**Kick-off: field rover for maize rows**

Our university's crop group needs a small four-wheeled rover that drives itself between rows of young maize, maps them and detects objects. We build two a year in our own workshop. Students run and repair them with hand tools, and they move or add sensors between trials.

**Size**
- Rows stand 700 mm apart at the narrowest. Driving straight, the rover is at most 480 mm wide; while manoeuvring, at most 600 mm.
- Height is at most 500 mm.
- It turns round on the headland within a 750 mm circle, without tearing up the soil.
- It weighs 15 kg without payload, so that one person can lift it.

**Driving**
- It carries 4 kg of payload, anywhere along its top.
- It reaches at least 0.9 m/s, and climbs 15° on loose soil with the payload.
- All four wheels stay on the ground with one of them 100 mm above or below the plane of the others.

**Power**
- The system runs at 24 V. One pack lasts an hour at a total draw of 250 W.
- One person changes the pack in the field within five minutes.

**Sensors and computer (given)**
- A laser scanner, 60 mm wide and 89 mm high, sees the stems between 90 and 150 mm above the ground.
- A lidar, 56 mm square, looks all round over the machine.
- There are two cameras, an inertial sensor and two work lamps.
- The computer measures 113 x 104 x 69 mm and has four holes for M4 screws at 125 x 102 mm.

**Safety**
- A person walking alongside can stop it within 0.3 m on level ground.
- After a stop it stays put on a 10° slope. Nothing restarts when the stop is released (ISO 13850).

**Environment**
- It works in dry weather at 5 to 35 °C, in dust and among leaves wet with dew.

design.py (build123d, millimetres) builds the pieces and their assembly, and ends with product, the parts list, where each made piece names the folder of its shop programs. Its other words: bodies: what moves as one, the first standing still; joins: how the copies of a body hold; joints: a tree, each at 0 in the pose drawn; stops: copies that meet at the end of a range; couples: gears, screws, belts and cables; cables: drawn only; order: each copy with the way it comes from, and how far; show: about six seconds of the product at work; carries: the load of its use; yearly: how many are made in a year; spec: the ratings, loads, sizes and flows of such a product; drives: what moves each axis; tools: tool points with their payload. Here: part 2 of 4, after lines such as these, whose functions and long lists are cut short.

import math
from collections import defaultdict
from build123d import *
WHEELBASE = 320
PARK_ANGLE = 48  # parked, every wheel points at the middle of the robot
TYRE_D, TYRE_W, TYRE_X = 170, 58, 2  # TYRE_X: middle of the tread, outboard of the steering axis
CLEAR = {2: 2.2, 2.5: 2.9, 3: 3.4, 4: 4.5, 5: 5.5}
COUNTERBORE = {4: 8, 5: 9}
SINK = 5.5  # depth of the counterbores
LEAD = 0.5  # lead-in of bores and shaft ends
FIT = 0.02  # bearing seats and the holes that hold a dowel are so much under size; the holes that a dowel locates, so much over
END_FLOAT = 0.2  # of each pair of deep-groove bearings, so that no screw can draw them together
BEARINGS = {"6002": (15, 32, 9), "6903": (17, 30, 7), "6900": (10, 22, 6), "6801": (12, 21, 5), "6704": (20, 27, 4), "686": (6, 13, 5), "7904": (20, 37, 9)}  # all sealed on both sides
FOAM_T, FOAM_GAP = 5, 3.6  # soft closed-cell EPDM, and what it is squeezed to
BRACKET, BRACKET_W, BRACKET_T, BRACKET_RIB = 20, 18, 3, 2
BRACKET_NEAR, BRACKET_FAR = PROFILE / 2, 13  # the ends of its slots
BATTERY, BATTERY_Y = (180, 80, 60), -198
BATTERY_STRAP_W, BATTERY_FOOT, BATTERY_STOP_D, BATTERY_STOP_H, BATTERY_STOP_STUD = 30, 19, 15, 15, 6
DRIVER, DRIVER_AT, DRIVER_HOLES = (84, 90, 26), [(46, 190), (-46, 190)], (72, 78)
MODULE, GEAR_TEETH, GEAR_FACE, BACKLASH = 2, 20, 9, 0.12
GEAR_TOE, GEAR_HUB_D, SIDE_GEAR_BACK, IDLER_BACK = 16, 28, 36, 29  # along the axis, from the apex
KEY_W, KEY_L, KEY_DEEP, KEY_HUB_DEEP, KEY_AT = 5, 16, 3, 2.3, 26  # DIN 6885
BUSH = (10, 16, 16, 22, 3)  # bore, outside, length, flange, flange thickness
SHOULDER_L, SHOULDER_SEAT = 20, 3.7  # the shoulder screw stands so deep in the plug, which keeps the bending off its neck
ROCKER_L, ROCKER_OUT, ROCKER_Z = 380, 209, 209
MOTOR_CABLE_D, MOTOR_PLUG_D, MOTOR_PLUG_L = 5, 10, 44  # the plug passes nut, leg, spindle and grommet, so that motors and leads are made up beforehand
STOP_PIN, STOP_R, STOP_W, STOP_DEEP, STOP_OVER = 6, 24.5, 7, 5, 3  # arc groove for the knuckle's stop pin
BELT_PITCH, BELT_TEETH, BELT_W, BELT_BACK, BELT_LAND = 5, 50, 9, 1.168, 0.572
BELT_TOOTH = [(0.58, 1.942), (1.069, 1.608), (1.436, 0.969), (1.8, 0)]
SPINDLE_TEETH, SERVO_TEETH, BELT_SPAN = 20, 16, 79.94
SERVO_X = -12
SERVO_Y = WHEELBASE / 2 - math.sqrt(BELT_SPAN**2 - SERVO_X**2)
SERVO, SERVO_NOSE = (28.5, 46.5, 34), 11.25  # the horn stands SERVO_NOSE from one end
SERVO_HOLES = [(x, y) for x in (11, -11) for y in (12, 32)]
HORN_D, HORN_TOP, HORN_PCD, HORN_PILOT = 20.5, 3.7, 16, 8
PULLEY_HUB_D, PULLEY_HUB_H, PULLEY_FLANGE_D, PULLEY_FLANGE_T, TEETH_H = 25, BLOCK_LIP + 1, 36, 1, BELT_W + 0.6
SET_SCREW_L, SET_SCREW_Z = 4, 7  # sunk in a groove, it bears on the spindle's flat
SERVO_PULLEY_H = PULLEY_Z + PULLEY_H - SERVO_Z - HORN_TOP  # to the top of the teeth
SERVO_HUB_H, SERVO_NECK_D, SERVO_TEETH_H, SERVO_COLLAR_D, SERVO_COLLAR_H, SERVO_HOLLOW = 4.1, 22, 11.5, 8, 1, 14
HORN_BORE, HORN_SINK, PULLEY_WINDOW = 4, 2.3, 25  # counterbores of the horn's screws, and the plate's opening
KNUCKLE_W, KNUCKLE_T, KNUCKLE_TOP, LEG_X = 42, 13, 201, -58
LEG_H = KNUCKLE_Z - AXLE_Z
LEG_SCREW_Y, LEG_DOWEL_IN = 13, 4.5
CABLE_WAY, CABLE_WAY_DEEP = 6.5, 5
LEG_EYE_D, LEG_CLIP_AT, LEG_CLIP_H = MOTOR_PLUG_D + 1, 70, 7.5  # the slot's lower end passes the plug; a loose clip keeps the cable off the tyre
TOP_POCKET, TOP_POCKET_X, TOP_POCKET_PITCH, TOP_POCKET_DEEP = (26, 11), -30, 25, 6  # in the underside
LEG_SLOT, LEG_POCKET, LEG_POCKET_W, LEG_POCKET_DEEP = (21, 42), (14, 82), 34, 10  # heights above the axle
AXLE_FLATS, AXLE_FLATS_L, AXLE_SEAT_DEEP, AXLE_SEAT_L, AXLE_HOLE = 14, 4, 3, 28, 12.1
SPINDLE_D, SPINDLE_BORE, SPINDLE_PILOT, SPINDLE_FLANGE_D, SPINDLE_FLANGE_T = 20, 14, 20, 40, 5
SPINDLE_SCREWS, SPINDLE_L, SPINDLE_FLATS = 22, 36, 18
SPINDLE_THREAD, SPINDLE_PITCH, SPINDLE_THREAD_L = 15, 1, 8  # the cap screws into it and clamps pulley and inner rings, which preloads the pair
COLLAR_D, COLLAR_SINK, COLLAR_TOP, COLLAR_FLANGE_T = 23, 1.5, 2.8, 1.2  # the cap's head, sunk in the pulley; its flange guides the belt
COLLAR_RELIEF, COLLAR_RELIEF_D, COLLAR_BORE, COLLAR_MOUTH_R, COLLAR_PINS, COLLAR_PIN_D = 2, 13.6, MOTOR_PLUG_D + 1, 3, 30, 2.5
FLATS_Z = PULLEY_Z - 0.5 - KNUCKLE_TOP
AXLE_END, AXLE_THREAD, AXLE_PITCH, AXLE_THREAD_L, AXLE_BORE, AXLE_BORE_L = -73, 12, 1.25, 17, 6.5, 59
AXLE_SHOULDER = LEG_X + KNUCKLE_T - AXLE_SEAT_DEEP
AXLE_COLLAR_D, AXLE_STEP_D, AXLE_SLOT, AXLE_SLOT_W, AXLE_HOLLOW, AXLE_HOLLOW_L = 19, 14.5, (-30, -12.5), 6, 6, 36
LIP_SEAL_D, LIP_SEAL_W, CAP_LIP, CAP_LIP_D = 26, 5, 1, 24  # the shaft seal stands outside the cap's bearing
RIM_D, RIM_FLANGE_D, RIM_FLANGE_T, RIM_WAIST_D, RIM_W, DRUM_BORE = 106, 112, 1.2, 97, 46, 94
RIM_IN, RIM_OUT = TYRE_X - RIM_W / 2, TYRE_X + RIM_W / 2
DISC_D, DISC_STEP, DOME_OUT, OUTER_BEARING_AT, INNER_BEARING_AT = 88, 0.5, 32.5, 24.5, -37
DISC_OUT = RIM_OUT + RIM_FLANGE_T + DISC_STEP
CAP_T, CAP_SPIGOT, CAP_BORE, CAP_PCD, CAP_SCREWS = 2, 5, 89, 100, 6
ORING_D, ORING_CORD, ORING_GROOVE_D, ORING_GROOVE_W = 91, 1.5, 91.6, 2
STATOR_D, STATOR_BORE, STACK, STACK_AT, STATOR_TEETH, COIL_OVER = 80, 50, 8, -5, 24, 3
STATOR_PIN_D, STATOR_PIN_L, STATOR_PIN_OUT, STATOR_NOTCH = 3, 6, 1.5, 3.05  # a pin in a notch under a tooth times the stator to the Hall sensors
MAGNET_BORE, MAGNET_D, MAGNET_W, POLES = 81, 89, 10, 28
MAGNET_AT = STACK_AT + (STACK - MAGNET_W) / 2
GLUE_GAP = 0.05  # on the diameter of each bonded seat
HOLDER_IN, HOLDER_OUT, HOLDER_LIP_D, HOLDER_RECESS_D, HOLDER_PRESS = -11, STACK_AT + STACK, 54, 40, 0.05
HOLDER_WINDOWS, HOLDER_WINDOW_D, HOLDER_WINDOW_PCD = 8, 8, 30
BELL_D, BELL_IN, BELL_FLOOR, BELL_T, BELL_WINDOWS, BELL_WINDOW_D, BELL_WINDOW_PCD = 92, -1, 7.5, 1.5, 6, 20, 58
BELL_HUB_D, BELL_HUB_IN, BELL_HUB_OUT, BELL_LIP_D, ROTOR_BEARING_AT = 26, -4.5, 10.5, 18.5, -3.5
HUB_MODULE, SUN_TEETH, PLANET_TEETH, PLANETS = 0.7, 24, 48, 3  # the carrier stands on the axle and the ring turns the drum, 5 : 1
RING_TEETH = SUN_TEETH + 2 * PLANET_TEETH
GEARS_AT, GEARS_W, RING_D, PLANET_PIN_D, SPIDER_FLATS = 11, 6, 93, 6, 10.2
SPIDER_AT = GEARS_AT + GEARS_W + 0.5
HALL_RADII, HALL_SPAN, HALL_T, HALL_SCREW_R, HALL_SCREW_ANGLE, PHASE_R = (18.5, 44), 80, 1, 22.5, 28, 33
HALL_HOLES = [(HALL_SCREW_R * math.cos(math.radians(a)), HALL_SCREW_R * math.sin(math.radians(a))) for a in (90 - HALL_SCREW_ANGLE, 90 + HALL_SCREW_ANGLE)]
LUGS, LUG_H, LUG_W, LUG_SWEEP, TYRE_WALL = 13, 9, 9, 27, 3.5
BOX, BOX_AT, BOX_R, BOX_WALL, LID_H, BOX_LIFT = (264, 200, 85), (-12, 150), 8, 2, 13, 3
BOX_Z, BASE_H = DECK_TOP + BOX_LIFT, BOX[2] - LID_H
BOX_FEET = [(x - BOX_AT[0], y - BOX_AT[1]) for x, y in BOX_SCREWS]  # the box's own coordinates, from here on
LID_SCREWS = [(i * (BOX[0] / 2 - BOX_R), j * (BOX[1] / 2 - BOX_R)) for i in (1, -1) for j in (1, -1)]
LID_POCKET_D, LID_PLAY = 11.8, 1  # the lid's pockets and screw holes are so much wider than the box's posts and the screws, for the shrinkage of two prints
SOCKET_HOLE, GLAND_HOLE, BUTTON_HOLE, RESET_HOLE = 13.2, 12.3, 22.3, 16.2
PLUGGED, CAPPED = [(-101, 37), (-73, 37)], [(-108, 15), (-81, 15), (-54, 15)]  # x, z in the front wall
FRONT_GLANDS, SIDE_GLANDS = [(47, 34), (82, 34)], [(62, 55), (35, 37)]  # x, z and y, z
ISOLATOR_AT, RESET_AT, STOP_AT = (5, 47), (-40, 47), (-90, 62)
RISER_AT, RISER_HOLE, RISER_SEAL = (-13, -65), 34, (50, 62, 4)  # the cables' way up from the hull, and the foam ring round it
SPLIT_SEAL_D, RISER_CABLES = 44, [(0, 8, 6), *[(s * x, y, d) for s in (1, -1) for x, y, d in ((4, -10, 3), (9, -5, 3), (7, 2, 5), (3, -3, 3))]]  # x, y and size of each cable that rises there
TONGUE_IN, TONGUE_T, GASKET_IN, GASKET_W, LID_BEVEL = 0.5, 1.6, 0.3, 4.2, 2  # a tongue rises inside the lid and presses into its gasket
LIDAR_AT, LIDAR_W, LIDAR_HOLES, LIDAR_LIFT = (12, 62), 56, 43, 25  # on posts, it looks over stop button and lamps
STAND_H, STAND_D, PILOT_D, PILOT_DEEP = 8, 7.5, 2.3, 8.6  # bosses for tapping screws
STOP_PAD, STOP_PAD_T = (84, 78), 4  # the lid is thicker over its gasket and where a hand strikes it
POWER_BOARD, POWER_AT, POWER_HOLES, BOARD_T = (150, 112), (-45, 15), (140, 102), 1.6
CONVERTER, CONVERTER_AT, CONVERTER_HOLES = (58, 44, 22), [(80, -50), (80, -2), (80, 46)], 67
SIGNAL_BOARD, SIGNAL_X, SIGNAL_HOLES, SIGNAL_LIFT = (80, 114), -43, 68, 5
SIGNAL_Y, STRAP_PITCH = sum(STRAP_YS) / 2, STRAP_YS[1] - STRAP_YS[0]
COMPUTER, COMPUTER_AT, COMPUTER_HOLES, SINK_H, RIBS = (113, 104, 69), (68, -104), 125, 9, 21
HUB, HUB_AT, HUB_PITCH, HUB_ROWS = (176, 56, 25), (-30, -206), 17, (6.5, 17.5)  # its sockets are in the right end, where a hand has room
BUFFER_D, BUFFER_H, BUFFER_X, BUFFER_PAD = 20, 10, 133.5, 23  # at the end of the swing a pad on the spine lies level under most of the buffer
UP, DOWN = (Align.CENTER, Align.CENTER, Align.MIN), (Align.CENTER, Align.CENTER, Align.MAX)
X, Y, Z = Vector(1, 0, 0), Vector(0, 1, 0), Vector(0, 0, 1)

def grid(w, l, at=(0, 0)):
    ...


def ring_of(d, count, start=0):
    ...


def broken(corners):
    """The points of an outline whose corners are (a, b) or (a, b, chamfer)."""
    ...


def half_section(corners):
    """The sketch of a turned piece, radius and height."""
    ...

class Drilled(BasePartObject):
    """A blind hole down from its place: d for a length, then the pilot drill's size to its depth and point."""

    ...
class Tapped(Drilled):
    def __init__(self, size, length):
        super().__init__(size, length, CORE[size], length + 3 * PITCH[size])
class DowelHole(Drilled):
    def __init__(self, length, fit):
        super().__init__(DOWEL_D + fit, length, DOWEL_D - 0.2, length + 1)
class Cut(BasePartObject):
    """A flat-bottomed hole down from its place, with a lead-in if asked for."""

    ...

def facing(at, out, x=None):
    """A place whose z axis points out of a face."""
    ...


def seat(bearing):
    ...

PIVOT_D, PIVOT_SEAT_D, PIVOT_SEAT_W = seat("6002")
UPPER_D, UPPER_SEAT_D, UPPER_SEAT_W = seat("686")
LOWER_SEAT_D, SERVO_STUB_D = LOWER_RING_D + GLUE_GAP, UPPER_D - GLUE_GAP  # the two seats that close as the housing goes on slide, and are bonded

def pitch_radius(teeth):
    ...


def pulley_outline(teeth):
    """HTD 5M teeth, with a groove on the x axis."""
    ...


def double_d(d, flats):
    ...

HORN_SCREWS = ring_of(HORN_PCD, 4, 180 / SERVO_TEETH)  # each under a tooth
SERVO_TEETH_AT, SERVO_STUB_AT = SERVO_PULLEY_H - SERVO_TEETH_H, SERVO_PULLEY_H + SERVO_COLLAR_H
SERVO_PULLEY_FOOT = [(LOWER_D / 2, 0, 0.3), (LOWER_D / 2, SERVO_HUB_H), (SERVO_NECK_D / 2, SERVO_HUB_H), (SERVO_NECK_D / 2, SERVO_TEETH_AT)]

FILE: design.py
SERVO_PULLEY_HEAD = [(SERVO_COLLAR_D / 2, SERVO_PULLEY_H), (SERVO_COLLAR_D / 2, SERVO_STUB_AT), (SERVO_STUB_D / 2, SERVO_STUB_AT), (SERVO_STUB_D / 2, SERVO_STUB_AT + UPPER_SEAT_W, LEAD)]


def make_servo_pulley():
    with BuildPart() as pulley:
        revolve(half_section([(0, 0), *SERVO_PULLEY_FOOT, (SERVO_COLLAR_D / 2, SERVO_TEETH_AT), *SERVO_PULLEY_HEAD, (0, SERVO_STUB_AT + UPPER_SEAT_W)]), Axis.Z)
        extrude(Pos(0, 0, SERVO_TEETH_AT) * pulley_outline(SERVO_TEETH), SERVO_TEETH_H)
        with Locations(facing((0, 0, 0), -Z)):
            Drilled(HORN_PILOT, SERVO_HOLLOW, HORN_PILOT - 0.2, SERVO_HOLLOW + 1)
            Cut(HORN_PILOT, 1, 0.3)
        with Locations(*[(x, y, SERVO_PULLEY_H) for x, y in HORN_SCREWS]):
            Cut(CLEAR[2], SERVO_PULLEY_H)
            Cut(HORN_BORE, HORN_SINK)
    return pulley.part


COLLAR_OUTSIDE = [(SPINDLE_THREAD / 2, -SPINDLE_THREAD_L, 0.7), (SPINDLE_THREAD / 2, -COLLAR_RELIEF), (COLLAR_RELIEF_D / 2, -COLLAR_RELIEF), (COLLAR_RELIEF_D / 2, 0), (COLLAR_D / 2, 0, 0.2),
                  (COLLAR_D / 2, COLLAR_TOP - COLLAR_FLANGE_T), (PULLEY_FLANGE_D / 2, COLLAR_TOP - COLLAR_FLANGE_T, 0.3), (PULLEY_FLANGE_D / 2, COLLAR_TOP)]


def make_spindle_cap():
    """The origin is under its head. A pin spanner tightens it, and the cable leaves through its rounded mouth."""
    with BuildPart() as cap:
        revolve(half_section([(COLLAR_BORE / 2, -SPINDLE_THREAD_L, 0.4), *COLLAR_OUTSIDE, (COLLAR_BORE / 2, COLLAR_TOP)]), Axis.Z)  # M15 x 1
        fillet(cap.edges().group_by(Axis.Z)[-1].sort_by(SortBy.RADIUS)[0], COLLAR_MOUTH_R)
        with Locations((0, 0, COLLAR_TOP)), GridLocations(COLLAR_PINS, 0, 2, 1):
            Cut(COLLAR_PIN_D, COLLAR_FLANGE_T)
    return cap.part


# ======== Knuckle
SPINDLE_OUTSIDE = [(SPINDLE_PILOT / 2 - 0.02, -3, LEAD), (SPINDLE_PILOT / 2 - 0.02, 0), (SPINDLE_FLANGE_D / 2, 0, LEAD), (SPINDLE_FLANGE_D / 2, SPINDLE_FLANGE_T, LEAD), (PULLEY_HUB_D / 2, SPINDLE_FLANGE_T),
                   (PULLEY_HUB_D / 2, ROCKER_Z - KNUCKLE_TOP), (SPINDLE_D / 2, ROCKER_Z - KNUCKLE_TOP), (SPINDLE_D / 2, SPINDLE_L, 0.3)]
SPINDLE_INSIDE = [(SPINDLE_THREAD / 2, SPINDLE_L), (SPINDLE_THREAD / 2, SPINDLE_L - SPINDLE_THREAD_L), (SPINDLE_BORE / 2, SPINDLE_L - SPINDLE_THREAD_L), (SPINDLE_BORE / 2, -3, 1)]


def make_steering_spindle():
    with BuildPart() as spindle:
        revolve(half_section(SPINDLE_OUTSIDE + SPINDLE_INSIDE), Axis.Z)
        with Locations(*[(0, k * (SPINDLE_FLATS / 2 + 2), FLATS_Z) for k in (1, -1)]):
            Box(SPINDLE_D, 4, SPINDLE_L, align=UP, mode=Mode.SUBTRACT)
        with Locations(*[(x, y, SPINDLE_FLANGE_T) for x, y in grid(SPINDLE_SCREWS, SPINDLE_SCREWS)]):
            Cut(4, SPINDLE_FLANGE_T)
    return spindle.part


LEG_SCREWS = [(LEG_X + KNUCKLE_T / 2, k * LEG_SCREW_Y) for k in (1, -1)]
LEG_THREAD, LEG_DOWEL_DEEP = 14.5, 6.5


def round_ended(length):
    """A bar of the knuckle's width from -length along x, round about the origin."""
    with BuildSketch() as outline:
        Circle(KNUCKLE_W / 2)
        Rectangle(length, KNUCKLE_W, align=(Align.MAX, Align.CENTER))
    return outline.sketch


def top_cable_way():
    with BuildSketch() as way:
        SlotCenterPoint(((LEG_X + KNUCKLE_T) / 2, 0), (0, 0), CABLE_WAY)
    return way.sketch


def top_pockets():
    with BuildSketch() as pockets, Locations((TOP_POCKET_X, 0)), GridLocations(0, TOP_POCKET_PITCH, 1, 2):
        RectangleRounded(*TOP_POCKET, 3.5)
    return pockets.sketch


def make_knuckle_top():
    with BuildPart() as top:
        extrude(round_ended(-LEG_X), KNUCKLE_T)
        extrude(top_cable_way(), CABLE_WAY_DEEP, mode=Mode.SUBTRACT)
        extrude(top_pockets(), TOP_POCKET_DEEP, mode=Mode.SUBTRACT)
        with Locations((0, 0, KNUCKLE_T)):
            Cut(SPINDLE_PILOT, KNUCKLE_T, LEAD)
        for size, places in ((5, [(x, y, KNUCKLE_T) for x, y in LEG_SCREWS]), (4, [facing((x, y, 0), -Z) for x, y in grid(SPINDLE_SCREWS, SPINDLE_SCREWS)])):
            with Locations(*places):
                Cut(CLEAR[size], KNUCKLE_T)
                Cut(COUNTERBORE[size], SINK)
        with Locations((-STOP_R, 0, KNUCKLE_T)):
            Cut(STOP_PIN - FIT, KNUCKLE_T)
        with Locations(facing((LEG_X + LEG_DOWEL_IN, 0, 0), -Z)):
            DowelHole(LEG_DOWEL_DEEP, FIT)
    return top.part


def leg_pockets():
    """Sketches on the wheel's side of the leg, with their depths: the seat of the axle's flats, the pocket, the cable groove and the cable slot."""
    with BuildSketch() as seat:
        RectangleRounded(AXLE_SEAT_L, AXLE_FLATS + 0.06, 4)
    with BuildSketch() as pocket, Locations((-sum(LEG_POCKET) / 2, 0)):
        RectangleRounded(LEG_POCKET[1] - LEG_POCKET[0], LEG_POCKET_W, 6)
    with BuildSketch() as groove:
        SlotCenterPoint((-(LEG_POCKET[1] + LEG_H) / 2, 0), (-LEG_H - CABLE_WAY / 2, 0), CABLE_WAY)
    with BuildSketch() as slot, Locations((-sum(LEG_SLOT) / 2, 0)):
        SlotOverall(LEG_SLOT[1] - LEG_SLOT[0], CABLE_WAY)
    return [(seat.sketch, AXLE_SEAT_DEEP), (pocket.sketch, LEG_POCKET_DEEP), (groove.sketch, CABLE_WAY_DEEP), (slot.sketch, KNUCKLE_T)]


def make_knuckle_leg():
    """The origin is on the axle, in the face away from the wheel; the top end lies toward -x."""
    with BuildPart() as leg:
        extrude(round_ended(LEG_H), KNUCKLE_T)
        for sketch, depth in leg_pockets():
            extrude(Pos(0, 0, KNUCKLE_T) * sketch, -depth, mode=Mode.SUBTRACT)
        with Locations((-LEG_SLOT[0], 0, KNUCKLE_T)):
            Cut(LEG_EYE_D, KNUCKLE_T)
        with Locations((0, 0, KNUCKLE_T - AXLE_SEAT_DEEP)):
            Cut(AXLE_HOLE, KNUCKLE_T, 0.3)
        with Locations(*[facing((-LEG_H, k * LEG_SCREW_Y, KNUCKLE_T / 2), -X) for k in (1, -1)]):
            Tapped(5, LEG_THREAD)
        with Locations(facing((-LEG_H, 0, LEG_DOWEL_IN), -X)):
            DowelHole(LEG_DOWEL_DEEP, -FIT)
    return leg.part


# ======== Hub motor; z runs outward along the axle, y points up
INNER_D, INNER_SEAT_D, INNER_SEAT_W = seat("6903")
OUTER_D, OUTER_SEAT_D, OUTER_SEAT_W = seat("6900")
ROTOR_D, ROTOR_SEAT_D, ROTOR_SEAT_W = seat("6801")
AXLE_TIP, JOURNAL_END = OUTER_BEARING_AT + OUTER_SEAT_W - 0.5, OUTER_BEARING_AT - END_FLOAT
AXLE_OUTSIDE = [(AXLE_THREAD / 2, AXLE_END, 1), (AXLE_THREAD / 2, AXLE_SHOULDER), (INNER_D / 2, AXLE_SHOULDER, LEAD), (INNER_D / 2, INNER_BEARING_AT + INNER_SEAT_W), (AXLE_COLLAR_D / 2, INNER_BEARING_AT + INNER_SEAT_W),
                (AXLE_COLLAR_D / 2, HOLDER_IN), ((INNER_D + HOLDER_PRESS) / 2, HOLDER_IN), ((INNER_D + HOLDER_PRESS) / 2, STACK_AT, LEAD), (AXLE_STEP_D / 2, STACK_AT), (AXLE_STEP_D / 2, ROTOR_BEARING_AT),
                (ROTOR_D / 2, ROTOR_BEARING_AT), (ROTOR_D / 2, JOURNAL_END, 0.3), (OUTER_D / 2, JOURNAL_END), (OUTER_D / 2, AXLE_TIP, LEAD)]


def axle_slot():
    """The cable leaves the axle here."""
    with BuildSketch(Plane(origin=(0, 0, sum(AXLE_SLOT) / 2), x_dir=Z, z_dir=Y)) as slot:
        SlotOverall(AXLE_SLOT[1] - AXLE_SLOT[0], AXLE_SLOT_W)
    return slot.sketch


def make_wheel_axle():
    with BuildPart() as axle:
        revolve(half_section([(0, AXLE_END), *AXLE_OUTSIDE, (0, AXLE_TIP)]), Axis.Z)  # the inner end is M12 x 1.25; the carrier's seat is knurled
        with Locations(facing((0, 0, AXLE_END), -Z)):
            Drilled(AXLE_BORE, AXLE_BORE_L, AXLE_BORE, AXLE_BORE_L)
        with Locations((0, 0, AXLE_TIP)):
            Drilled(AXLE_HOLLOW, AXLE_HOLLOW_L, AXLE_HOLLOW, AXLE_HOLLOW_L)
        with Locations(*[(k * (SPIDER_FLATS / 2 + 2), 0, SPIDER_AT) for k in (1, -1)]):
            Box(4, ROTOR_D, JOURNAL_END - SPIDER_AT, align=UP, mode=Mode.SUBTRACT)
        with Locations(*[(k * (AXLE_FLATS / 2 + 2), 0, AXLE_SHOULDER) for k in (1, -1)]):
            Box(4, INNER_D, AXLE_FLATS_L, align=UP, mode=Mode.SUBTRACT)
        extrude(axle_slot(), AXLE_COLLAR_D, mode=Mode.SUBTRACT)
    return axle.part


HOLDER_OUTSIDE = [(HOLDER_LIP_D / 2, HOLDER_IN, LEAD), (HOLDER_LIP_D / 2, STACK_AT), ((STATOR_BORE - GLUE_GAP) / 2, STACK_AT), ((STATOR_BORE - GLUE_GAP) / 2, HOLDER_OUT, LEAD)]
HOLDER_INSIDE = [(HOLDER_RECESS_D / 2, HOLDER_OUT, LEAD), (HOLDER_RECESS_D / 2, STACK_AT), (INNER_D / 2, STACK_AT), (INNER_D / 2, HOLDER_IN, LEAD)]
HALL_THREAD, STATOR_PIN_AT = 6.5, (0, -STATOR_BORE / 2, STACK_AT + STACK / 2)


def make_stator_carrier():
    with BuildPart() as holder:
        revolve(half_section(HOLDER_OUTSIDE + HOLDER_INSIDE), Axis.Z)
        with Locations(*[(x, y, STACK_AT) for x, y in ring_of(HOLDER_WINDOW_PCD, HOLDER_WINDOWS)]):
            Cut(HOLDER_WINDOW_D, STACK_AT - HOLDER_IN)
        with Locations(*[facing((x, y, HOLDER_IN), -Z) for x, y in HALL_HOLES]):
            Tapped(2.5, HALL_THREAD)
        with Locations(facing(STATOR_PIN_AT, -Y)):
            Cut(STATOR_PIN_D - FIT, (STATOR_BORE - HOLDER_RECESS_D) / 2 + 1)
    return holder.part


MAGNET_SEAT_D, MAGNET_END, BELL_ROOM_D = MAGNET_D + GLUE_GAP, MAGNET_AT + MAGNET_W, MAGNET_D - 1
BELL_OUTSIDE = [(BELL_D / 2, BELL_IN, 0.3), (BELL_D / 2, BELL_FLOOR + BELL_T, LEAD), (BELL_HUB_D / 2, BELL_FLOOR + BELL_T), (BELL_HUB_D / 2, BELL_HUB_OUT, 0.3)]
BELL_INSIDE = [(ROTOR_SEAT_D / 2, BELL_HUB_OUT, LEAD), (ROTOR_SEAT_D / 2, ROTOR_BEARING_AT), (BELL_LIP_D / 2, ROTOR_BEARING_AT), (BELL_LIP_D / 2, BELL_HUB_IN)]
BELL_HOLLOW = [(BELL_HUB_D / 2, BELL_HUB_IN, 0.3), (BELL_HUB_D / 2, BELL_FLOOR), (BELL_ROOM_D / 2, BELL_FLOOR), (BELL_ROOM_D / 2, MAGNET_END), (MAGNET_SEAT_D / 2, MAGNET_END), (MAGNET_SEAT_D / 2, BELL_IN, 0.3)]


def make_rotor_bell():
    """Its bearings run on the axle before its magnets come near the stator."""
    with BuildPart() as bell:
        revolve(half_section(BELL_OUTSIDE + BELL_INSIDE + BELL_HOLLOW), Axis.Z)
        with Locations(*[(x, y, BELL_FLOOR + BELL_T) for x, y in ring_of(BELL_WINDOW_PCD, BELL_WINDOWS)]):
            Cut(BELL_WINDOW_D, BELL_T)
    return bell.part


DRUM_RELIEF, RING_SEAT_R = 19, (RING_D + GLUE_GAP) / 2  # the relief clears the bearing's inner ring
DRUM_OUTSIDE = [(RIM_D / 2, RIM_IN, LEAD), (RIM_D / 2, RIM_IN + 8), (RIM_WAIST_D / 2, RIM_IN + 14), (RIM_WAIST_D / 2, RIM_OUT - 8), (RIM_D / 2, RIM_OUT - 6), (RIM_D / 2, RIM_OUT),
                (RIM_FLANGE_D / 2, RIM_OUT, 0.3), (RIM_FLANGE_D / 2, RIM_OUT + RIM_FLANGE_T, 0.3), (DISC_D / 2 + DISC_STEP, RIM_OUT + RIM_FLANGE_T), (DISC_D / 2, DISC_OUT), (22, DISC_OUT), (13, DOME_OUT)]
DRUM_INSIDE = [(DRUM_RELIEF / 2, OUTER_BEARING_AT + OUTER_SEAT_W + 0.5), (DRUM_RELIEF / 2, OUTER_BEARING_AT + OUTER_SEAT_W), (OUTER_SEAT_D / 2, OUTER_BEARING_AT + OUTER_SEAT_W), (OUTER_SEAT_D / 2, OUTER_BEARING_AT, LEAD),
               (RING_SEAT_R - 0.5, OUTER_BEARING_AT), (RING_SEAT_R - 0.5, GEARS_AT + GEARS_W), (RING_SEAT_R, GEARS_AT + GEARS_W), (RING_SEAT_R, GEARS_AT), (DRUM_BORE / 2, GEARS_AT - 1), (DRUM_BORE / 2, RIM_IN, LEAD)]
DRUM_THREAD = 7


def make_wheel_drum():
    with BuildPart() as drum:
        revolve(half_section([*DRUM_OUTSIDE, (0, DOME_OUT), (0, DRUM_INSIDE[0][1]), *DRUM_INSIDE]), Axis.Z)
        with Locations(*[facing((x, y, RIM_IN), -Z) for x, y in ring_of(CAP_PCD, CAP_SCREWS)]):
            Tapped(3, DRUM_THREAD)
    return drum.part


CAP_NOSE, CAP_SPIGOT_R, ORING_AT = INNER_BEARING_AT - CAP_LIP - LIP_SEAL_W, DRUM_BORE / 2 - 0.03, RIM_IN + CAP_SPIGOT / 2
CAP_OUTSIDE = [(15.5, CAP_NOSE, LEAD), (15.5, INNER_BEARING_AT - 3), (17.5, INNER_BEARING_AT - 1), (17.5, INNER_BEARING_AT + 5.5), (43, RIM_IN - CAP_T), (RIM_FLANGE_D / 2, RIM_IN - CAP_T, 0.8),
               (RIM_FLANGE_D / 2, RIM_IN, LEAD), (CAP_SPIGOT_R, RIM_IN), (CAP_SPIGOT_R, RIM_IN + CAP_SPIGOT, LEAD)]
CAP_INSIDE = [(CAP_BORE / 2, RIM_IN + CAP_SPIGOT), (CAP_BORE / 2, RIM_IN - 0.5), (17, INNER_BEARING_AT + INNER_SEAT_W), (INNER_SEAT_D / 2, INNER_BEARING_AT + INNER_SEAT_W, LEAD), (INNER_SEAT_D / 2, INNER_BEARING_AT), (CAP_LIP_D / 2, INNER_BEARING_AT)]
CAP_SEAL_SEAT = [(CAP_LIP_D / 2, CAP_NOSE + LIP_SEAL_W), (LIP_SEAL_D / 2, CAP_NOSE + LIP_SEAL_W), (LIP_SEAL_D / 2, CAP_NOSE, LEAD)]


def make_motor_cap():
    with BuildPart() as cap:
        revolve(half_section(CAP_OUTSIDE + CAP_INSIDE + CAP_SEAL_SEAT), Axis.Z)
        with BuildSketch(Plane.XY.offset(ORING_AT)):
            Circle(RIM_D / 2)
            Circle(ORING_GROOVE_D / 2, mode=Mode.SUBTRACT)
        extrude(amount=ORING_GROOVE_W / 2, both=True, mode=Mode.SUBTRACT)
        with Locations(*[(x, y, RIM_IN) for x, y in ring_of(CAP_PCD, CAP_SCREWS)]):
            Cut(CLEAR[3], CAP_T)
    return cap.part


# ======== Boards
def make_hall_board():
    reach = 2 * HALL_RADII[1]
    with BuildPart() as board:
        with BuildSketch():
            Circle(HALL_RADII[1])
            Circle(HALL_RADII[0], mode=Mode.SUBTRACT)
            Polygon((0, 0), *[(k * reach * math.tan(math.radians(HALL_SPAN / 2)), reach) for k in (1, -1)], align=None, mode=Mode.INTERSECT)
            with Locations(*HALL_HOLES):
                Circle(2.7 / 2, mode=Mode.SUBTRACT)
        extrude(amount=HALL_T)
    return board.part


def plain_board(size, holes):
    with BuildPart() as board:
        with BuildSketch():
            RectangleRounded(*size, 3)
            with GridLocations(*holes, 2, 2):
                Circle(3.2 / 2, mode=Mode.SUBTRACT)
        extrude(amount=BOARD_T)
    return board.part


def make_power_board():
    return plain_board(POWER_BOARD, POWER_HOLES)


def make_signal_board():
    return plain_board(SIGNAL_BOARD, (SIGNAL_HOLES, STRAP_PITCH))


# ======== Box
CONVERTER_SCREWS = [(x + k * CONVERTER_HOLES / 2, y) for x, y in CONVERTER_AT for k in (1, -1)]
POWER_SCREWS = grid(*POWER_HOLES, POWER_AT)


def box_room(inset, z=0):
    """The inside of the box between its walls and corner posts, made smaller all round."""
    post = 2 * (2 * BOX_R - BOX_WALL + inset)
    with BuildSketch(Plane.XY.offset(z)) as room:
        Rectangle(BOX[0] - 2 * (BOX_WALL + inset), BOX[1] - 2 * (BOX_WALL + inset))
        with GridLocations(*BOX[:2], 2, 2):
            RectangleRounded(post, post, BOX_R - BOX_WALL + inset, mode=Mode.SUBTRACT)
    return room.sketch


def make_box():
    ledge, gasket_seat = TONGUE_IN + TONGUE_T, BOX[2] - STOP_PAD_T
    slope = BASE_H - BOX_WALL - ledge
    with BuildPart() as box:
        with BuildSketch():
            RectangleRounded(*BOX[:2], BOX_R)
        extrude(amount=BASE_H)
        extrude(box_room(TONGUE_IN, BASE_H), gasket_seat - FOAM_GAP - BASE_H)
        extrude(box_room(0, BOX_WALL), slope - BOX_WALL, mode=Mode.SUBTRACT)
        loft([box_room(0, slope), box_room(ledge, slope + ledge)], ruled=True, mode=Mode.SUBTRACT)
        extrude(box_room(ledge, slope + ledge), BOX[2], mode=Mode.SUBTRACT)
        with Locations(*[(x, y, BASE_H) for x, y in LID_SCREWS]):
            Cylinder((LID_POCKET_D - LID_PLAY) / 2, LID_H - BOX_WALL, align=UP)  # these locate the lid
        with Locations(*[(x, y, BOX[2] - BOX_WALL) for x, y in LID_SCREWS]):
            Cut(4, 8)  # for heat-set inserts M3
        with Locations(*[(x, y, BOX_WALL + STAND_H) for x, y in CONVERTER_SCREWS + POWER_SCREWS]):
            Cylinder(STAND_D / 2, STAND_H, align=DOWN)
            Cut(PILOT_D, PILOT_DEEP)
        walls = [([facing((x, -BOX[1] / 2, z), -Y) for x, z in PLUGGED + CAPPED], SOCKET_HOLE),
                 ([facing((x, -BOX[1] / 2, z), -Y) for x, z in FRONT_GLANDS] + [facing((BOX[0] / 2, y, z), X) for y, z in SIDE_GLANDS], GLAND_HOLE),
                 ([facing((ISOLATOR_AT[0], BOX[1] / 2, ISOLATOR_AT[1]), Y)], BUTTON_HOLE), ([facing((RESET_AT[0], BOX[1] / 2, RESET_AT[1]), Y)], RESET_HOLE),
                 ([(x, y, BOX_WALL) for x, y in BOX_FEET], CLEAR[4]), ([(*RISER_AT, BOX_WALL)], RISER_HOLE)]
        for places, d in walls:
            with Locations(*places):
                Cut(d, BOX_WALL)
    return box.part


def make_box_lid():
    with BuildPart() as lid:
        with BuildSketch():
            RectangleRounded(*BOX[:2], BOX_R)
        extrude(amount=LID_H)
        chamfer(lid.edges().group_by(Axis.Z)[-1], LID_BEVEL)
        with BuildSketch():
            RectangleRounded(BOX[0] - 2 * BOX_WALL, BOX[1] - 2 * BOX_WALL, BOX_R - BOX_WALL)
        extrude(amount=LID_H - STOP_PAD_T, mode=Mode.SUBTRACT)
        with BuildSketch():
            add(box_room(GASKET_IN + GASKET_W))
            with Locations((-BOX[0] / 2, BOX[1] / 2)):
                RectangleRounded(*STOP_PAD, BOX_R, align=(Align.MIN, Align.MAX), mode=Mode.SUBTRACT)
            with Locations(*LID_SCREWS):
                Circle(LID_POCKET_D / 2)
        extrude(amount=LID_H - BOX_WALL, mode=Mode.SUBTRACT)
        for points, d in ((LID_SCREWS, 3 + LID_PLAY), (grid(LIDAR_HOLES, LIDAR_HOLES, LIDAR_AT), CLEAR[2.5]), ([STOP_AT], BUTTON_HOLE)):
            with Locations(*[(x, y, LID_H) for x, y in points]):
                Cut(d, STOP_PAD_T)
    return lid.part


def make_lid_gasket():
    with BuildPart() as gasket:
        extrude(box_room(GASKET_IN), FOAM_T)
        extrude(box_room(GASKET_IN + GASKET_W), FOAM_T, mode=Mode.SUBTRACT)
    return gasket.part


def make_riser_seal():
    return make_ring(*RISER_SEAL)


def make_split_seal():
    """A knife slits it from each hole to the rim, so that it goes round cables whose plugs are on."""
    with BuildPart() as seal:
        with BuildSketch():
            Circle(SPLIT_SEAL_D / 2)
            for x, y, d in RISER_CABLES:
                with Locations((x, y)):
                    Circle(d / 2, mode=Mode.SUBTRACT)
        extrude(amount=FOAM_T)
    return seal.part


# ======== Standard parts
SOCKET_KEY = {2: 1.5, 2.5: 2, 3: 2.5, 4: 3, 5: 4}
CAP_HEAD = {2: 3.8, 3: 5.5, 4: 7, 5: 8.5}
PENNY_T, AXLE_WASHER_T, SMALL_WASHER_T = 1.2, 2.5, 0.5

BUTTON_HEAD = {2.5: (4.7, 1.4, 1.5), 3: (5.7, 1.65, 2), 4: (7.6, 2.2, 2.5), 5: (9.5, 2.75, 3)}  # across, high, key


def make_cap_screw(size, length):  # ISO 4762
    with BuildPart() as screw:
        revolve(half_section([(0, -length), (size / 2, -length, 0.12 * size), (size / 2, 0), (CAP_HEAD[size] / 2, 0), (CAP_HEAD[size] / 2, size, 0.08 * size), (0, size)]), Axis.Z)
        with BuildSketch(Plane.XY.offset(size)):
            RegularPolygon(SOCKET_KEY[size] / 2, 6, major_radius=False)
        extrude(amount=-0.55 * size, mode=Mode.SUBTRACT)
    return screw.part


def make_button_screw(size, length):  # ISO 7380
    head, high, key = BUTTON_HEAD[size]
    with BuildPart() as screw:
        with BuildSketch(Plane.XZ):
            with BuildLine():
                Polyline((0.2 * head, high), (0, high), (0, -length), (0.38 * size, -length), (size / 2, 0.12 * size - length), (size / 2, 0), (head / 2, 0), (head / 2, 0.15 * high))
                ThreePointArc((head / 2, 0.15 * high), (0.37 * head, 0.68 * high), (0.2 * head, high))
            make_face()
        revolve(axis=Axis.Z)
        with BuildSketch(Plane.XY.offset(high)):
            RegularPolygon(key / 2, 6, major_radius=False)
        extrude(amount=-0.55 * high, mode=Mode.SUBTRACT)
    return screw.part


def make_set_screw():  # ISO 4026, M3
    with BuildPart() as screw:
        revolve(half_section([(0, 0), (1.5, 0, 0.3), (1.5, -SET_SCREW_L, 0.5), (0, -SET_SCREW_L)]), Axis.Z)
        with BuildSketch():
            RegularPolygon(0.75, 6, major_radius=False)
        extrude(amount=-2, mode=Mode.SUBTRACT)
    return screw.part


def make_tapping_screw(length):  # pan head, 2.9
    with BuildPart() as screw:
        revolve(half_section([(0, -length), (0.3, -length), (1.45, 2.3 - length), (1.45, 0), (2.75, 0), (2.75, 2.4, 0.9), (0, 2.4)]), Axis.Z)
        with BuildSketch(Plane.XY.offset(2.4)):
            Rectangle(3, 0.7)
            Rectangle(0.7, 3)
        extrude(amount=-1.2, mode=Mode.SUBTRACT)
    return screw.part


def make_nut(size, flats, high, collar=0):
    with BuildPart() as nut:
        with BuildSketch():
            RegularPolygon(flats / 2, 6, major_radius=False)
        extrude(amount=high)
        edge = min(0.1 * flats, high / 3)
        revolve(half_section([(0, 0), (0.6 * flats, 0, edge), (0.6 * flats, high, edge), (0, high)]), Axis.Z, mode=Mode.INTERSECT)
        if collar:
            Cylinder(0.45 * flats, high + collar, align=UP)
        Hole(size / 2)
    return nut.part


def make_ring(bore, outside, high):
    """Washers, spacers and inserts."""
    with BuildPart() as ring:
        Cylinder(outside / 2, high, align=UP)
        Hole(bore / 2)
    return ring.part


def make_insert():
    with BuildPart() as insert:
        Cylinder(2, 4, align=DOWN)
        Hole(1.5)
    return insert.part


def make_clinch_nut(size, shank, outside, high):
    with BuildPart() as nut:
        revolve(half_section([(size / 2, -0.9), (shank / 2, -0.9), (shank / 2, 0), (outside / 2, 0), (outside / 2, high), (size / 2, high)]), Axis.Z)
    return nut.part


def make_dowel(d, length):  # ISO 2338 and ISO 8734
    with BuildPart() as dowel:
        revolve(half_section([(0, 0), (d / 2, 0, 0.1 * d), (d / 2, length, 0.1 * d), (0, length)]), Axis.Z)
    return dowel.part


def make_bearing_ring(name, outer):
    bore, outside, width = BEARINGS[name]
    split = bore + 0.32 * (outside - bore)
    with BuildPart() as ring:
        revolve(half_section([(split / 2 + 0.3, 0), (outside / 2, 0, 0.3), (outside / 2, width, 0.3), (split / 2 + 0.3, width)] if outer else [(bore / 2, 0), (split / 2, 0), (split / 2, width), (bore / 2, width)]), Axis.Z)
    return ring.part


def make_o_ring():
    with BuildPart() as ring:
        Torus((ORING_D + ORING_CORD) / 2, ORING_CORD / 2)
    return ring.part


def make_hammer_nut():
    """For slot 6; its shoulders lie on z = 0, the slot runs along x."""
    with BuildPart() as nut:
        with BuildSketch(Plane.YZ):
            Polygon(*broken([(5, 0), (-5, 0), (-5, -3.1, 1), (5, -3.1, 1)]), align=None)
        extrude(amount=2.9, both=True)
        with BuildSketch() as neck:
            Rectangle(5.8, 5.8)
            fillet([v for v in neck.vertices() if v.X * v.Y > 0], 2.6)
        extrude(amount=1.3)
        Hole(2.5)
    return nut.part


def make_corner_bracket():
    """One leg lies on z = 0 and runs along x, the other stands on x = 0."""
    with BuildPart() as bracket:
        with BuildSketch(Plane.XZ):
            Polygon((0, 0), (BRACKET, 0), (BRACKET, BRACKET_T), (BRACKET_T, BRACKET), (0, BRACKET), align=None)
        extrude(amount=BRACKET_W / 2, both=True)
        with Locations((BRACKET_T, 0, BRACKET_T)):
            Box(BRACKET, BRACKET_W - 2 * BRACKET_RIB, BRACKET, align=(Align.MIN, Align.CENTER, Align.MIN), mode=Mode.SUBTRACT)
        for plane in (Plane.XY, Plane((0, 0, 0), x_dir=Z, z_dir=X)):
            with BuildSketch(plane):
                SlotCenterPoint(((BRACKET_NEAR + BRACKET_FAR) / 2, 0), (BRACKET_FAR, 0), 5.2)
            extrude(amount=BRACKET_T, mode=Mode.SUBTRACT)
    return bracket.part


def make_standoff(size, high, stud):
    with BuildPart() as standoff:
        with BuildSketch():
            RegularPolygon((size + 2.5) / 2, 6, major_radius=False, rotation=30)
        extrude(amount=high)
        Cylinder(size / 2, stud, align=DOWN)
        with Locations((0, 0, high)):
            Cut(size, 6)
    return standoff.part


def make_grommet(hole, bore, outside, flange, panel):
    """The panel lies from z = 0 down, and the barb behind it."""
    with BuildPart() as grommet:
        revolve(half_section([(bore / 2, flange, 0.5), (bore / 2, -panel - flange, 0.5), (hole / 2, -panel - flange), (hole / 2 + 1, -panel - 0.5), (hole / 2 + 1, -panel), (hole / 2, -panel), (hole / 2, 0), (outside / 2, 0), (outside / 2, flange, 1)]), Axis.Z)
    return grommet.part


def make_buffer():
    with BuildPart() as buffer:
        Cylinder(BUFFER_D / 2, BUFFER_H, align=DOWN)
        Cut(5, 6)
    return buffer.part


def make_battery_stop():
    with BuildPart() as stop:
        Cylinder(BATTERY_STOP_D / 2, BATTERY_STOP_H, align=UP)
        Cylinder(2, BATTERY_STOP_STUD, align=DOWN)
    return stop.part


def make_clip(bore, mouth, high, count=1, pitch=0):
    """It stands on z = 0; what it holds lies along y, and snaps in from above."""
    wall, long = 1.2, 14
    with BuildPart() as clip:
        with BuildSketch(Plane.XZ):
            Rectangle((count - 1) * pitch + 12, wall, align=UP[1:])
            with GridLocations(pitch, 0, count, 1):
                Rectangle(wall, high, align=UP[1:])
            with Locations((0, high)), GridLocations(pitch, 0, count, 1):
                Circle(bore / 2 + wall)
                Circle(bore / 2, mode=Mode.SUBTRACT)
                Rectangle(mouth, bore, align=UP[1:], mode=Mode.SUBTRACT)
        extrude(amount=long / 2, both=True)
    return clip.part


def make_lip_seal():
    """Its closed face lies on z = 0; the lips are drawn as they sit on the axle."""
    shaft, seat, w = INNER_D / 2, LIP_SEAL_D / 2, LIP_SEAL_W
    with BuildPart() as seal:
        revolve(half_section([(seat, 0, 0.3), (seat, w, 0.3), (seat - 1.2, w), (seat - 1.2, 1.4), (shaft + 1.7, 1.4), (shaft + 1.7, w - 0.3), (shaft + 1, w - 0.3), (shaft, w - 1.2), (shaft, w - 1.5),
                              (shaft + 0.9, 1.2), (shaft, 0.5), (shaft, 0.2), (shaft + 1, 0)]), Axis.Z)
    return seal.part


def make_key():
    with BuildPart() as key:
        with BuildSketch():
            SlotOverall(KEY_L, KEY_W)
        extrude(amount=KEY_W)
        chamfer(key.edges().group_by(Axis.Z)[0] + key.edges().group_by(Axis.Z)[-1], 0.3)
    return key.part


def make_bush():
    bore, outside, length, flange, thick = BUSH
    with BuildPart() as bush:
        revolve(half_section([(bore / 2 + 0.015, thick - length, 0.4), (outside / 2 + FIT, thick - length, 0.4), (outside / 2 + FIT, 0), (flange / 2, 0), (flange / 2, thick), (bore / 2 + 0.015, thick, 0.4)]), Axis.Z)
    return bush.part


def make_shoulder_screw():  # ISO 7379, 10 x 20, M8
    length = SHOULDER_L
    with BuildPart() as screw:
        revolve(half_section([(0, -13), (4, -13, 0.75), (4, -2.8), (3.125, -2.8), (3.125, 0), (5, 0), (5, length), (8, length), (8, length + 7, 0.6), (0, length + 7)]), Axis.Z)
        with BuildSketch(Plane.XY.offset(length + 7)):
            RegularPolygon(2.5, 6, major_radius=False)
        extrude(amount=-4.2, mode=Mode.SUBTRACT)
    return screw.part


def make_gland():  # M12 x 1.5
    with BuildPart() as gland:
        revolve(half_section([(3.1, -8), (6, -8), (6, 5.5), (8.3, 5.5), (8.3, 16), (6, 22), (3.1, 22)]), Axis.Z)
        with BuildSketch():
            RegularPolygon(7.5, 6, major_radius=False)
            Circle(3.1, mode=Mode.SUBTRACT)
        extrude(amount=3.5)
    return gland.part


# ======== Bought drive parts
def mitre_gear(back, bore):
    """Straight bevel teeth, involute on the back cone; the apex is the origin, and a gap lies on the x axis."""
    radius, slant = MODULE * GEAR_TEETH / 2, math.sqrt(0.5)
    cone, pressure = radius / slant, math.radians(20)
    base, toe = cone * math.cos(pressure), 1 - GEAR_FACE / cone
    on_back_cone = lambda height: ((cone + height) * slant, radius - height * slant)
    involute = lambda angle: math.tan(angle) - angle

    def flank(height, side, distance):
        half = (math.pi * MODULE / 2 + BACKLASH) / (2 * cone) + involute(math.acos(min(1, base / (cone + height)))) - involute(pressure)
        r, z = on_back_cone(height)
        ray = Vector(r * math.cos(half / slant), side * r * math.sin(half / slant), z)
        return ray * (distance / ((ray.X + ray.Z) * slant))

    def gap_section(distance):
        heights = [MODULE * k for k in (-1.25, -0.8, -0.4, 0, 0.4, 0.8, 1.2)]
        left, right = ([flank(h, side, distance) for h in heights] for side in (1, -1))
        return Wire([Edge.make_spline(left), Edge.make_line(left[-1], right[-1]), Edge.make_spline(right[::-1]), Edge.make_line(right[0], left[0])])

    tip, heel = on_back_cone(MODULE), on_back_cone(-2 * MODULE)
    dish = (toe * (heel[0] + heel[1]) - GEAR_TOE, GEAR_TOE)
    hub = [(GEAR_HUB_D / 2, back - 1, 0.5), (10, back - 1), (10, back)] if back == SIDE_GEAR_BACK else [(GEAR_HUB_D / 2, back, 0.5)]
    with BuildPart() as gear:
        revolve(half_section([(bore / 2, GEAR_TOE), dish, (tip[0] * toe, tip[1] * toe), tip, heel, (GEAR_HUB_D / 2, heel[1]), *hub, (bore / 2, back, 0.4)]), Axis.Z)
        gap = Solid.make_loft([gap_section(cone * toe - 1), gap_section(cone + 1)], ruled=True)
        with PolarLocations(0, GEAR_TEETH):
            add(gap, mode=Mode.SUBTRACT)
    return gear.part


def make_side_gear():
    """The keyway is ordered on the centre line of a tooth gap, which makes the body stand level."""
    with BuildPart() as gear:
        add(mitre_gear(SIDE_GEAR_BACK, PIVOT_D))
        Box(KEY_W, PIVOT_D / 2 + KEY_HUB_DEEP, SIDE_GEAR_BACK, align=(Align.CENTER, Align.MIN, Align.MIN), mode=Mode.SUBTRACT)
    return gear.part


def make_idler_gear():
    return mitre_gear(IDLER_BACK, BUSH[1])


BELT_R1, BELT_R2 = pitch_radius(SPINDLE_TEETH), pitch_radius(SERVO_TEETH)
BELT_SLANT = math.asin((BELT_R1 - BELT_R2) / BELT_SPAN)
BELT_RUN = BELT_SPAN * math.cos(BELT_SLANT)
BELT_BEARING = math.degrees(math.atan2(WHEELBASE / 2 - SERVO_Y, SERVO_X))  # from the front right spindle to its servo
BELT_PHASE = (math.pi / 2 - BELT_SLANT - math.radians(PARK_ANGLE - BELT_BEARING)) * BELT_R1 % BELT_PITCH  # the first tooth, along the upper run
HORN_PHASE = math.degrees(math.pi / 2 - BELT_SLANT - (BELT_PHASE - BELT_RUN) % BELT_PITCH / BELT_R2)


def belt_point(s, h):
    """s along the loop, clockwise from the top of the spindle pulley, and h outside the pitch line."""
    a, s = BELT_SLANT, s % (BELT_TEETH * BELT_PITCH)
    if s < BELT_RUN:
        return (BELT_R1 + h) * math.sin(a) + s * math.cos(a), (BELT_R1 + h) * math.cos(a) - s * math.sin(a)
    s -= BELT_RUN
    if s < BELT_R2 * (math.pi - 2 * a):
        t = math.pi / 2 - a - s / BELT_R2
        return BELT_SPAN + (BELT_R2 + h) * math.cos(t), (BELT_R2 + h) * math.sin(t)
    s -= BELT_R2 * (math.pi - 2 * a)
    if s < BELT_RUN:
        return BELT_SPAN + (BELT_R2 + h) * math.sin(a) - s * math.cos(a), -(BELT_R2 + h) * math.cos(a) - s * math.sin(a)
    t = a - math.pi / 2 - (s - BELT_RUN) / BELT_R1
    return (BELT_R1 + h) * math.cos(t), (BELT_R1 + h) * math.sin(t)


def make_belt():
    half = [(u, -BELT_LAND - depth) for u, depth in BELT_TOOTH]
    teeth = [belt_point(BELT_PHASE + k * BELT_PITCH + u, h) for k in range(BELT_TEETH) for u, h in [(-u, h) for u, h in half[::-1]] + half]
    (x1, y1), (x2, y2) = belt_point(0, BELT_BACK), belt_point(BELT_RUN, BELT_BACK)
    with BuildPart() as belt:
        with BuildSketch():
            with BuildLine():
                Line((x1, y1), (x2, y2))
                ThreePointArc((x2, y2), (BELT_SPAN + BELT_R2 + BELT_BACK, 0), (x2, -y2))
                Line((x2, -y2), (x1, -y1))
                ThreePointArc((x1, -y1), (-BELT_R1 - BELT_BACK, 0), (x1, y1))
            make_face()
            Polygon(*teeth[::-1], align=None, mode=Mode.SUBTRACT)
        extrude(amount=BELT_W / 2, both=True, dir=Z)
    return belt.part


def make_servo_case():
    """The origin is on the output axis, in the mounting face."""
    with BuildPart() as case:
        with Locations((0, SERVO[1] / 2 - SERVO_NOSE)):
            Box(*SERVO, align=DOWN)
        chamfer(case.edges().filter_by(Axis.Z), 1.2)
        Cut(10, 6)
        with Locations(*SERVO_HOLES):
            Cut(2.5, 5)
        with Locations((0, SERVO[1] - SERVO_NOSE, -22)):
            Box(11, 3, 5, mode=Mode.SUBTRACT)  # keyed bus socket
    return case.part


def make_servo_horn():
    with BuildPart() as horn:
        revolve(half_section([(0, -5.9), (4.97, -5.9), (4.97, 0.2), (HORN_D / 2, 0.2), (HORN_D / 2, HORN_TOP), (HORN_PILOT / 2 - 0.02, HORN_TOP), (HORN_PILOT / 2 - 0.02, HORN_TOP + 2, 0.4), (0, HORN_TOP + 2)]), Axis.Z)
        with Locations(*[(x, y, HORN_TOP) for x, y in HORN_SCREWS]):
            Cut(2, HORN_TOP)
    return horn.part


YOKE_R, SHOE_R, TOOTH_W, COIL_W = STATOR_BORE / 2 + 3, STATOR_D / 2 - 2.5, 4.4, 7.3


def make_stator_core():
    with BuildPart() as core:
        with BuildSketch():
            Circle(STATOR_D / 2)
            Circle(SHOE_R, mode=Mode.SUBTRACT)
            with PolarLocations(SHOE_R, STATOR_TEETH, 180 / STATOR_TEETH):
                Rectangle(8, 2, mode=Mode.SUBTRACT)
            with PolarLocations((YOKE_R + SHOE_R) / 2, STATOR_TEETH):
                Rectangle(SHOE_R - YOKE_R + 2, TOOTH_W)
            Circle(YOKE_R)
            Circle(STATOR_BORE / 2, mode=Mode.SUBTRACT)
            with Locations(STATOR_PIN_AT[:2]):
                Rectangle(STATOR_NOTCH, 2 * STATOR_PIN_OUT + 0.2, mode=Mode.SUBTRACT)
        extrude(amount=STACK)
    return core.part


def make_stator_winding():
    with BuildPart() as coil:
        with BuildSketch(Plane.YZ.offset(YOKE_R + 0.1)), Locations((0, STACK / 2)):
            RectangleRounded(COIL_W, STACK + 2 * COIL_OVER, 3)
            Rectangle(TOOTH_W, STACK, mode=Mode.SUBTRACT)
        extrude(amount=SHOE_R - YOKE_R - 0.4)
    with BuildPart() as winding:
        with PolarLocations(0, STATOR_TEETH):
            add(coil.part)
        with BuildSketch(Plane.XY.offset(STACK + 0.5)):  # the links from coil to coil
            Circle(YOKE_R + 1)
            Circle(YOKE_R - 1.5, mode=Mode.SUBTRACT)
        extrude(amount=2)
    return winding.part


def make_magnet_ring():
    with BuildPart() as ring:
        with BuildSketch():
            Circle(MAGNET_D / 2)
            Circle(MAGNET_BORE / 2, mode=Mode.SUBTRACT)
            with PolarLocations(MAGNET_BORE / 2, POLES):
                Rectangle(4.4, 1.2, mode=Mode.SUBTRACT)
        extrude(amount=MAGNET_W)
    return ring.part


SUN_R, PLANET_R, RING_R = (HUB_MODULE * teeth / 2 for teeth in (SUN_TEETH, PLANET_TEETH, RING_TEETH))
PLANET_PINS = ring_of(2 * (SUN_R + PLANET_R), PLANETS, 90)


def make_sun_gear():
    """The sun's knurled spigot holds the rotor's bearings in their bore."""
    bore, spigot, start = ROTOR_D / 2 + 0.2, (ROTOR_SEAT_D + HOLDER_PRESS) / 2, ROTOR_BEARING_AT + 2 * ROTOR_SEAT_W
    with BuildPart() as sun:
        revolve(half_section([(bore, start + 0.5), (BELL_LIP_D / 2, start + 0.5), (BELL_LIP_D / 2, start), (spigot, start, 0.3), (spigot, BELL_HUB_OUT), (SUN_R, BELL_HUB_OUT), (SUN_R, GEARS_AT + GEARS_W, 0.3), (bore, GEARS_AT + GEARS_W)]), Axis.Z)
    return sun.part


def make_planet_gear():
    return make_ring(PLANET_PIN_D + 0.06, 2 * PLANET_R - 0.1, GEARS_W)


def make_ring_gear():
    return make_ring(2 * RING_R, RING_D, GEARS_W)


def make_planet_carrier():
    reach, arm, plate = SUN_R + PLANET_R, 11, 3
    with BuildPart() as spider:
        with BuildSketch(Plane.XY.offset(SPIDER_AT)):
            Circle(arm + 1)
            with PolarLocations(reach / 2, PLANETS, 90):
                SlotCenterToCenter(reach, arm)
        extrude(amount=plate)
        with Locations((0, 0, SPIDER_AT)):
            Cylinder(ROTOR_D / 2 + 3, 2 * plate, align=UP)
            with Locations(*PLANET_PINS):
                Cylinder(arm / 2 - 1, SPIDER_AT - GEARS_AT - GEARS_W - 0.1, align=DOWN)
                Cylinder(PLANET_PIN_D / 2, SPIDER_AT - GEARS_AT + 0.1, align=DOWN)
        with Locations(*[(x, y, GEARS_AT - 0.1) for x, y in PLANET_PINS]):
            Cylinder(arm / 2 - 1, 0.8, align=DOWN)
        extrude(Pos(0, 0, SPIDER_AT) * Rot(0, 0, 90) * double_d(ROTOR_D + GLUE_GAP, SPIDER_FLATS + GLUE_GAP), 2 * plate, mode=Mode.SUBTRACT)
    return spider.part


def make_tyre():
    """Tractor lugs in chevrons; the origin is the middle of the tyre."""
    crown, bead, half = TYRE_D / 2, RIM_D / 2 + 0.05, TYRE_W / 2

    def carcass(over, wide, seat, shoulder):
        with BuildSketch(Plane.XZ) as section:
            side = [(bead, seat), (bead + 4, seat), (bead + 8, wide), (over, wide)]
            Polygon(*[(r, -z) for r, z in side], *side[::-1], align=None)
            fillet(section.vertices().group_by(Axis.X)[-1], shoulder)
        return section.sketch

    with BuildPart() as lug:
        with BuildSketch(Plane.YZ.offset(bead + 8)):
            Polygon((-LUG_SWEEP / 2 - LUG_W / 2, -3), (-LUG_SWEEP / 2 + LUG_W / 3, -4), (LUG_SWEEP / 3 + LUG_W / 2, 0.55 * half), (LUG_SWEEP / 2 + LUG_W / 2, half + 1), (LUG_SWEEP / 2 - LUG_W / 2, half + 1), (LUG_SWEEP / 3 - LUG_W * 0.6, 0.62 * half), align=None)
        extrude(amount=crown - bead)
        Cylinder(crown, 2 * TYRE_W, rotation=(0, 0, 180), mode=Mode.INTERSECT)
        shoulder = [(crown - 21, -half), (crown + 1, -half), (crown + 1, 0.45 * half), (crown - 2, 0.82 * half), (crown - 5.5, half), (crown - 15, half), (crown - 21, half - 5)]
        extrude(Rot(0, 0, math.degrees(LUG_SWEEP / 2 / crown)) * half_section(shoulder), TYRE_W, both=True, mode=Mode.INTERSECT)
    with BuildPart() as tyre:
        revolve(carcass(crown - LUG_H, half - 2.5, RIM_W / 2, 9), Axis.Z)
        with PolarLocations(0, LUGS, 90 / LUGS):
            add(lug.part)
        with PolarLocations(0, LUGS, 270 / LUGS):
            add(lug.part.mirror(Plane.XY))
        revolve(carcass(crown - LUG_H - TYRE_WALL, half - 2.5 - TYRE_WALL, RIM_W / 2 - 6, 9 - TYRE_WALL), Axis.Z, mode=Mode.SUBTRACT)
    return tyre.part


# ======== Bought electrics
def make_battery():
    with BuildPart() as battery:
        Box(*BATTERY, align=UP)
        fillet(battery.edges().filter_by(Axis.X), 6)
        with Locations((0, BATTERY[1] / 2, BATTERY[2] / 2)):
            Box(16, 8, 8.5, mode=Mode.SUBTRACT)  # XT60 socket
    return battery.part


def make_motor_plug():  # both halves, mated
    half = [(MOTOR_PLUG_D / 2, MOTOR_PLUG_L / 2 - 7), (MOTOR_CABLE_D / 2 + 0.7, MOTOR_PLUG_L / 2), (0, MOTOR_PLUG_L / 2)]
    with BuildPart() as plug:
        revolve(half_section([*[(r, -z) for r, z in half[::-1]], *half]), Axis.Z)
    return plug.part


def make_wheel_driver():
    w, l, h = DRIVER
    with BuildPart() as driver:
        Box(w, l, h - 8, align=UP)
        with Locations((0, 6, h - 8)), GridLocations(8, 0, 10, 1):
            Box(2, l - 12, 8, align=UP)
        with Locations((0, -l / 2, 10)), GridLocations(20, 0, 4, 1):
            Box(16, 6, 9, mode=Mode.SUBTRACT)  # keyed sockets: two motors, supply, bus
        with Locations(*[facing((x, y, 0), -Z) for x, y in grid(*DRIVER_HOLES)]):
            Cut(3, 6)
    return driver.part


CONVERTER_TAB = 1.5


def make_converter():
    w, l, h = CONVERTER
    with BuildPart() as converter:
        Box(w, l, h - 4, align=UP)
        with Locations((0, 0, h - 4)), GridLocations(0, 6, 1, 8):
            Box(w, 2, 4, align=UP)
        with BuildSketch():
            SlotCenterToCenter(CONVERTER_HOLES, 8)
            with GridLocations(CONVERTER_HOLES, 0, 2, 1):
                Circle(1.7, mode=Mode.SUBTRACT)
        extrude(amount=CONVERTER_TAB)
    return converter.part


CASE_H, CASE_WALL, MAIN_BOARD_Z = COMPUTER[2] - SINK_H, 2, 20


def make_computer_case():
    w, l, _ = COMPUTER
    with BuildPart() as case:
        with BuildSketch():
            RectangleRounded(w, l, 3)
        extrude(amount=CASE_H)
        with Locations((0, 0, CASE_WALL)):
            Box(w - 2 * CASE_WALL, l - 2 * CASE_WALL, CASE_H, align=UP, mode=Mode.SUBTRACT)
        with BuildSketch(), Locations((0, SIGNAL_Y - COMPUTER_AT[1])):  # mounting rails
            with GridLocations(COMPUTER_HOLES - 2, 0, 2, 1):
                RectangleRounded(14, STRAP_PITCH + 14, 3)
            with GridLocations(COMPUTER_HOLES, STRAP_PITCH, 2, 2):
                Circle(CLEAR[4] / 2, mode=Mode.SUBTRACT)
        extrude(amount=CASE_WALL)
        with Locations((0, 0, CASE_WALL)), GridLocations(w - 22, l - 14, 2, 2):
            Cylinder(3, MAIN_BOARD_Z - CASE_WALL, align=UP)  # spacers of the main board
        with Locations((-4, -l / 2, CASE_H - 12)):
            Box(40, 1.6, 20, mode=Mode.SUBTRACT)  # recess of the name plate
        with Locations((30, -l / 2, 24)), GridLocations(20, 0, 2, 1):
            Box(13, 2.4, 6, mode=Mode.SUBTRACT)  # front ports
        with Locations((0, l / 2, 27), (0, l / 2, 43)), GridLocations(20, 0, 5, 1):
            Box(14, 2.4, 9, mode=Mode.SUBTRACT)  # rear ports
    return case.part


def make_computer_heat_sink():
    w, l, _ = COMPUTER
    with BuildPart() as sink:
        with BuildSketch():
            RectangleRounded(w, l, 3)
        extrude(amount=SINK_H)
        with Locations((0, 0, SINK_H)), GridLocations((w - 4) / RIBS, 0, RIBS, 1):
            Box(2.6, l, 4, align=DOWN, mode=Mode.SUBTRACT)
        Box(30, 30, CASE_H - MAIN_BOARD_Z - BOARD_T - 3, align=DOWN)  # block on the processor
    return sink.part


def make_computer_board():
    w, l, _ = COMPUTER
    with BuildPart() as board:
        Box(w - 12, l - 5, BOARD_T, align=UP)
        Box(24, 24, BOARD_T + 3, align=UP)
        with Locations((-34, -8, 0), (34, -8, 0)):
            Box(22, 62, 6, align=UP)  # memory and drive
        with Locations((0, l / 2 - 11, 0)), GridLocations(20, 0, 5, 1):
            Box(15, 17, 29, align=UP)  # sockets
    return board.part


def make_usb_hub():
    w, l, h = HUB
    with BuildPart() as hub:
        Box(w, l, h, align=UP)
        chamfer(hub.edges().filter_by(Axis.Z), 3)
        chamfer(hub.edges().group_by(Axis.Z)[-1], 3.5)
        with BuildSketch(Plane.XY.offset(h / 2 - 2)):  # seam of the two shells
            Rectangle(w + 2, l + 2)
            Rectangle(w - 1.6, l - 1.6, mode=Mode.SUBTRACT)
        extrude(amount=0.8, mode=Mode.SUBTRACT)
        with Locations(*[(w / 2, 0, z) for z in HUB_ROWS]), GridLocations(0, HUB_PITCH, 1, 3):
            Box(6, 13, 5.5, mode=Mode.SUBTRACT)  # four ports, the uplink and the supply
    return hub.part
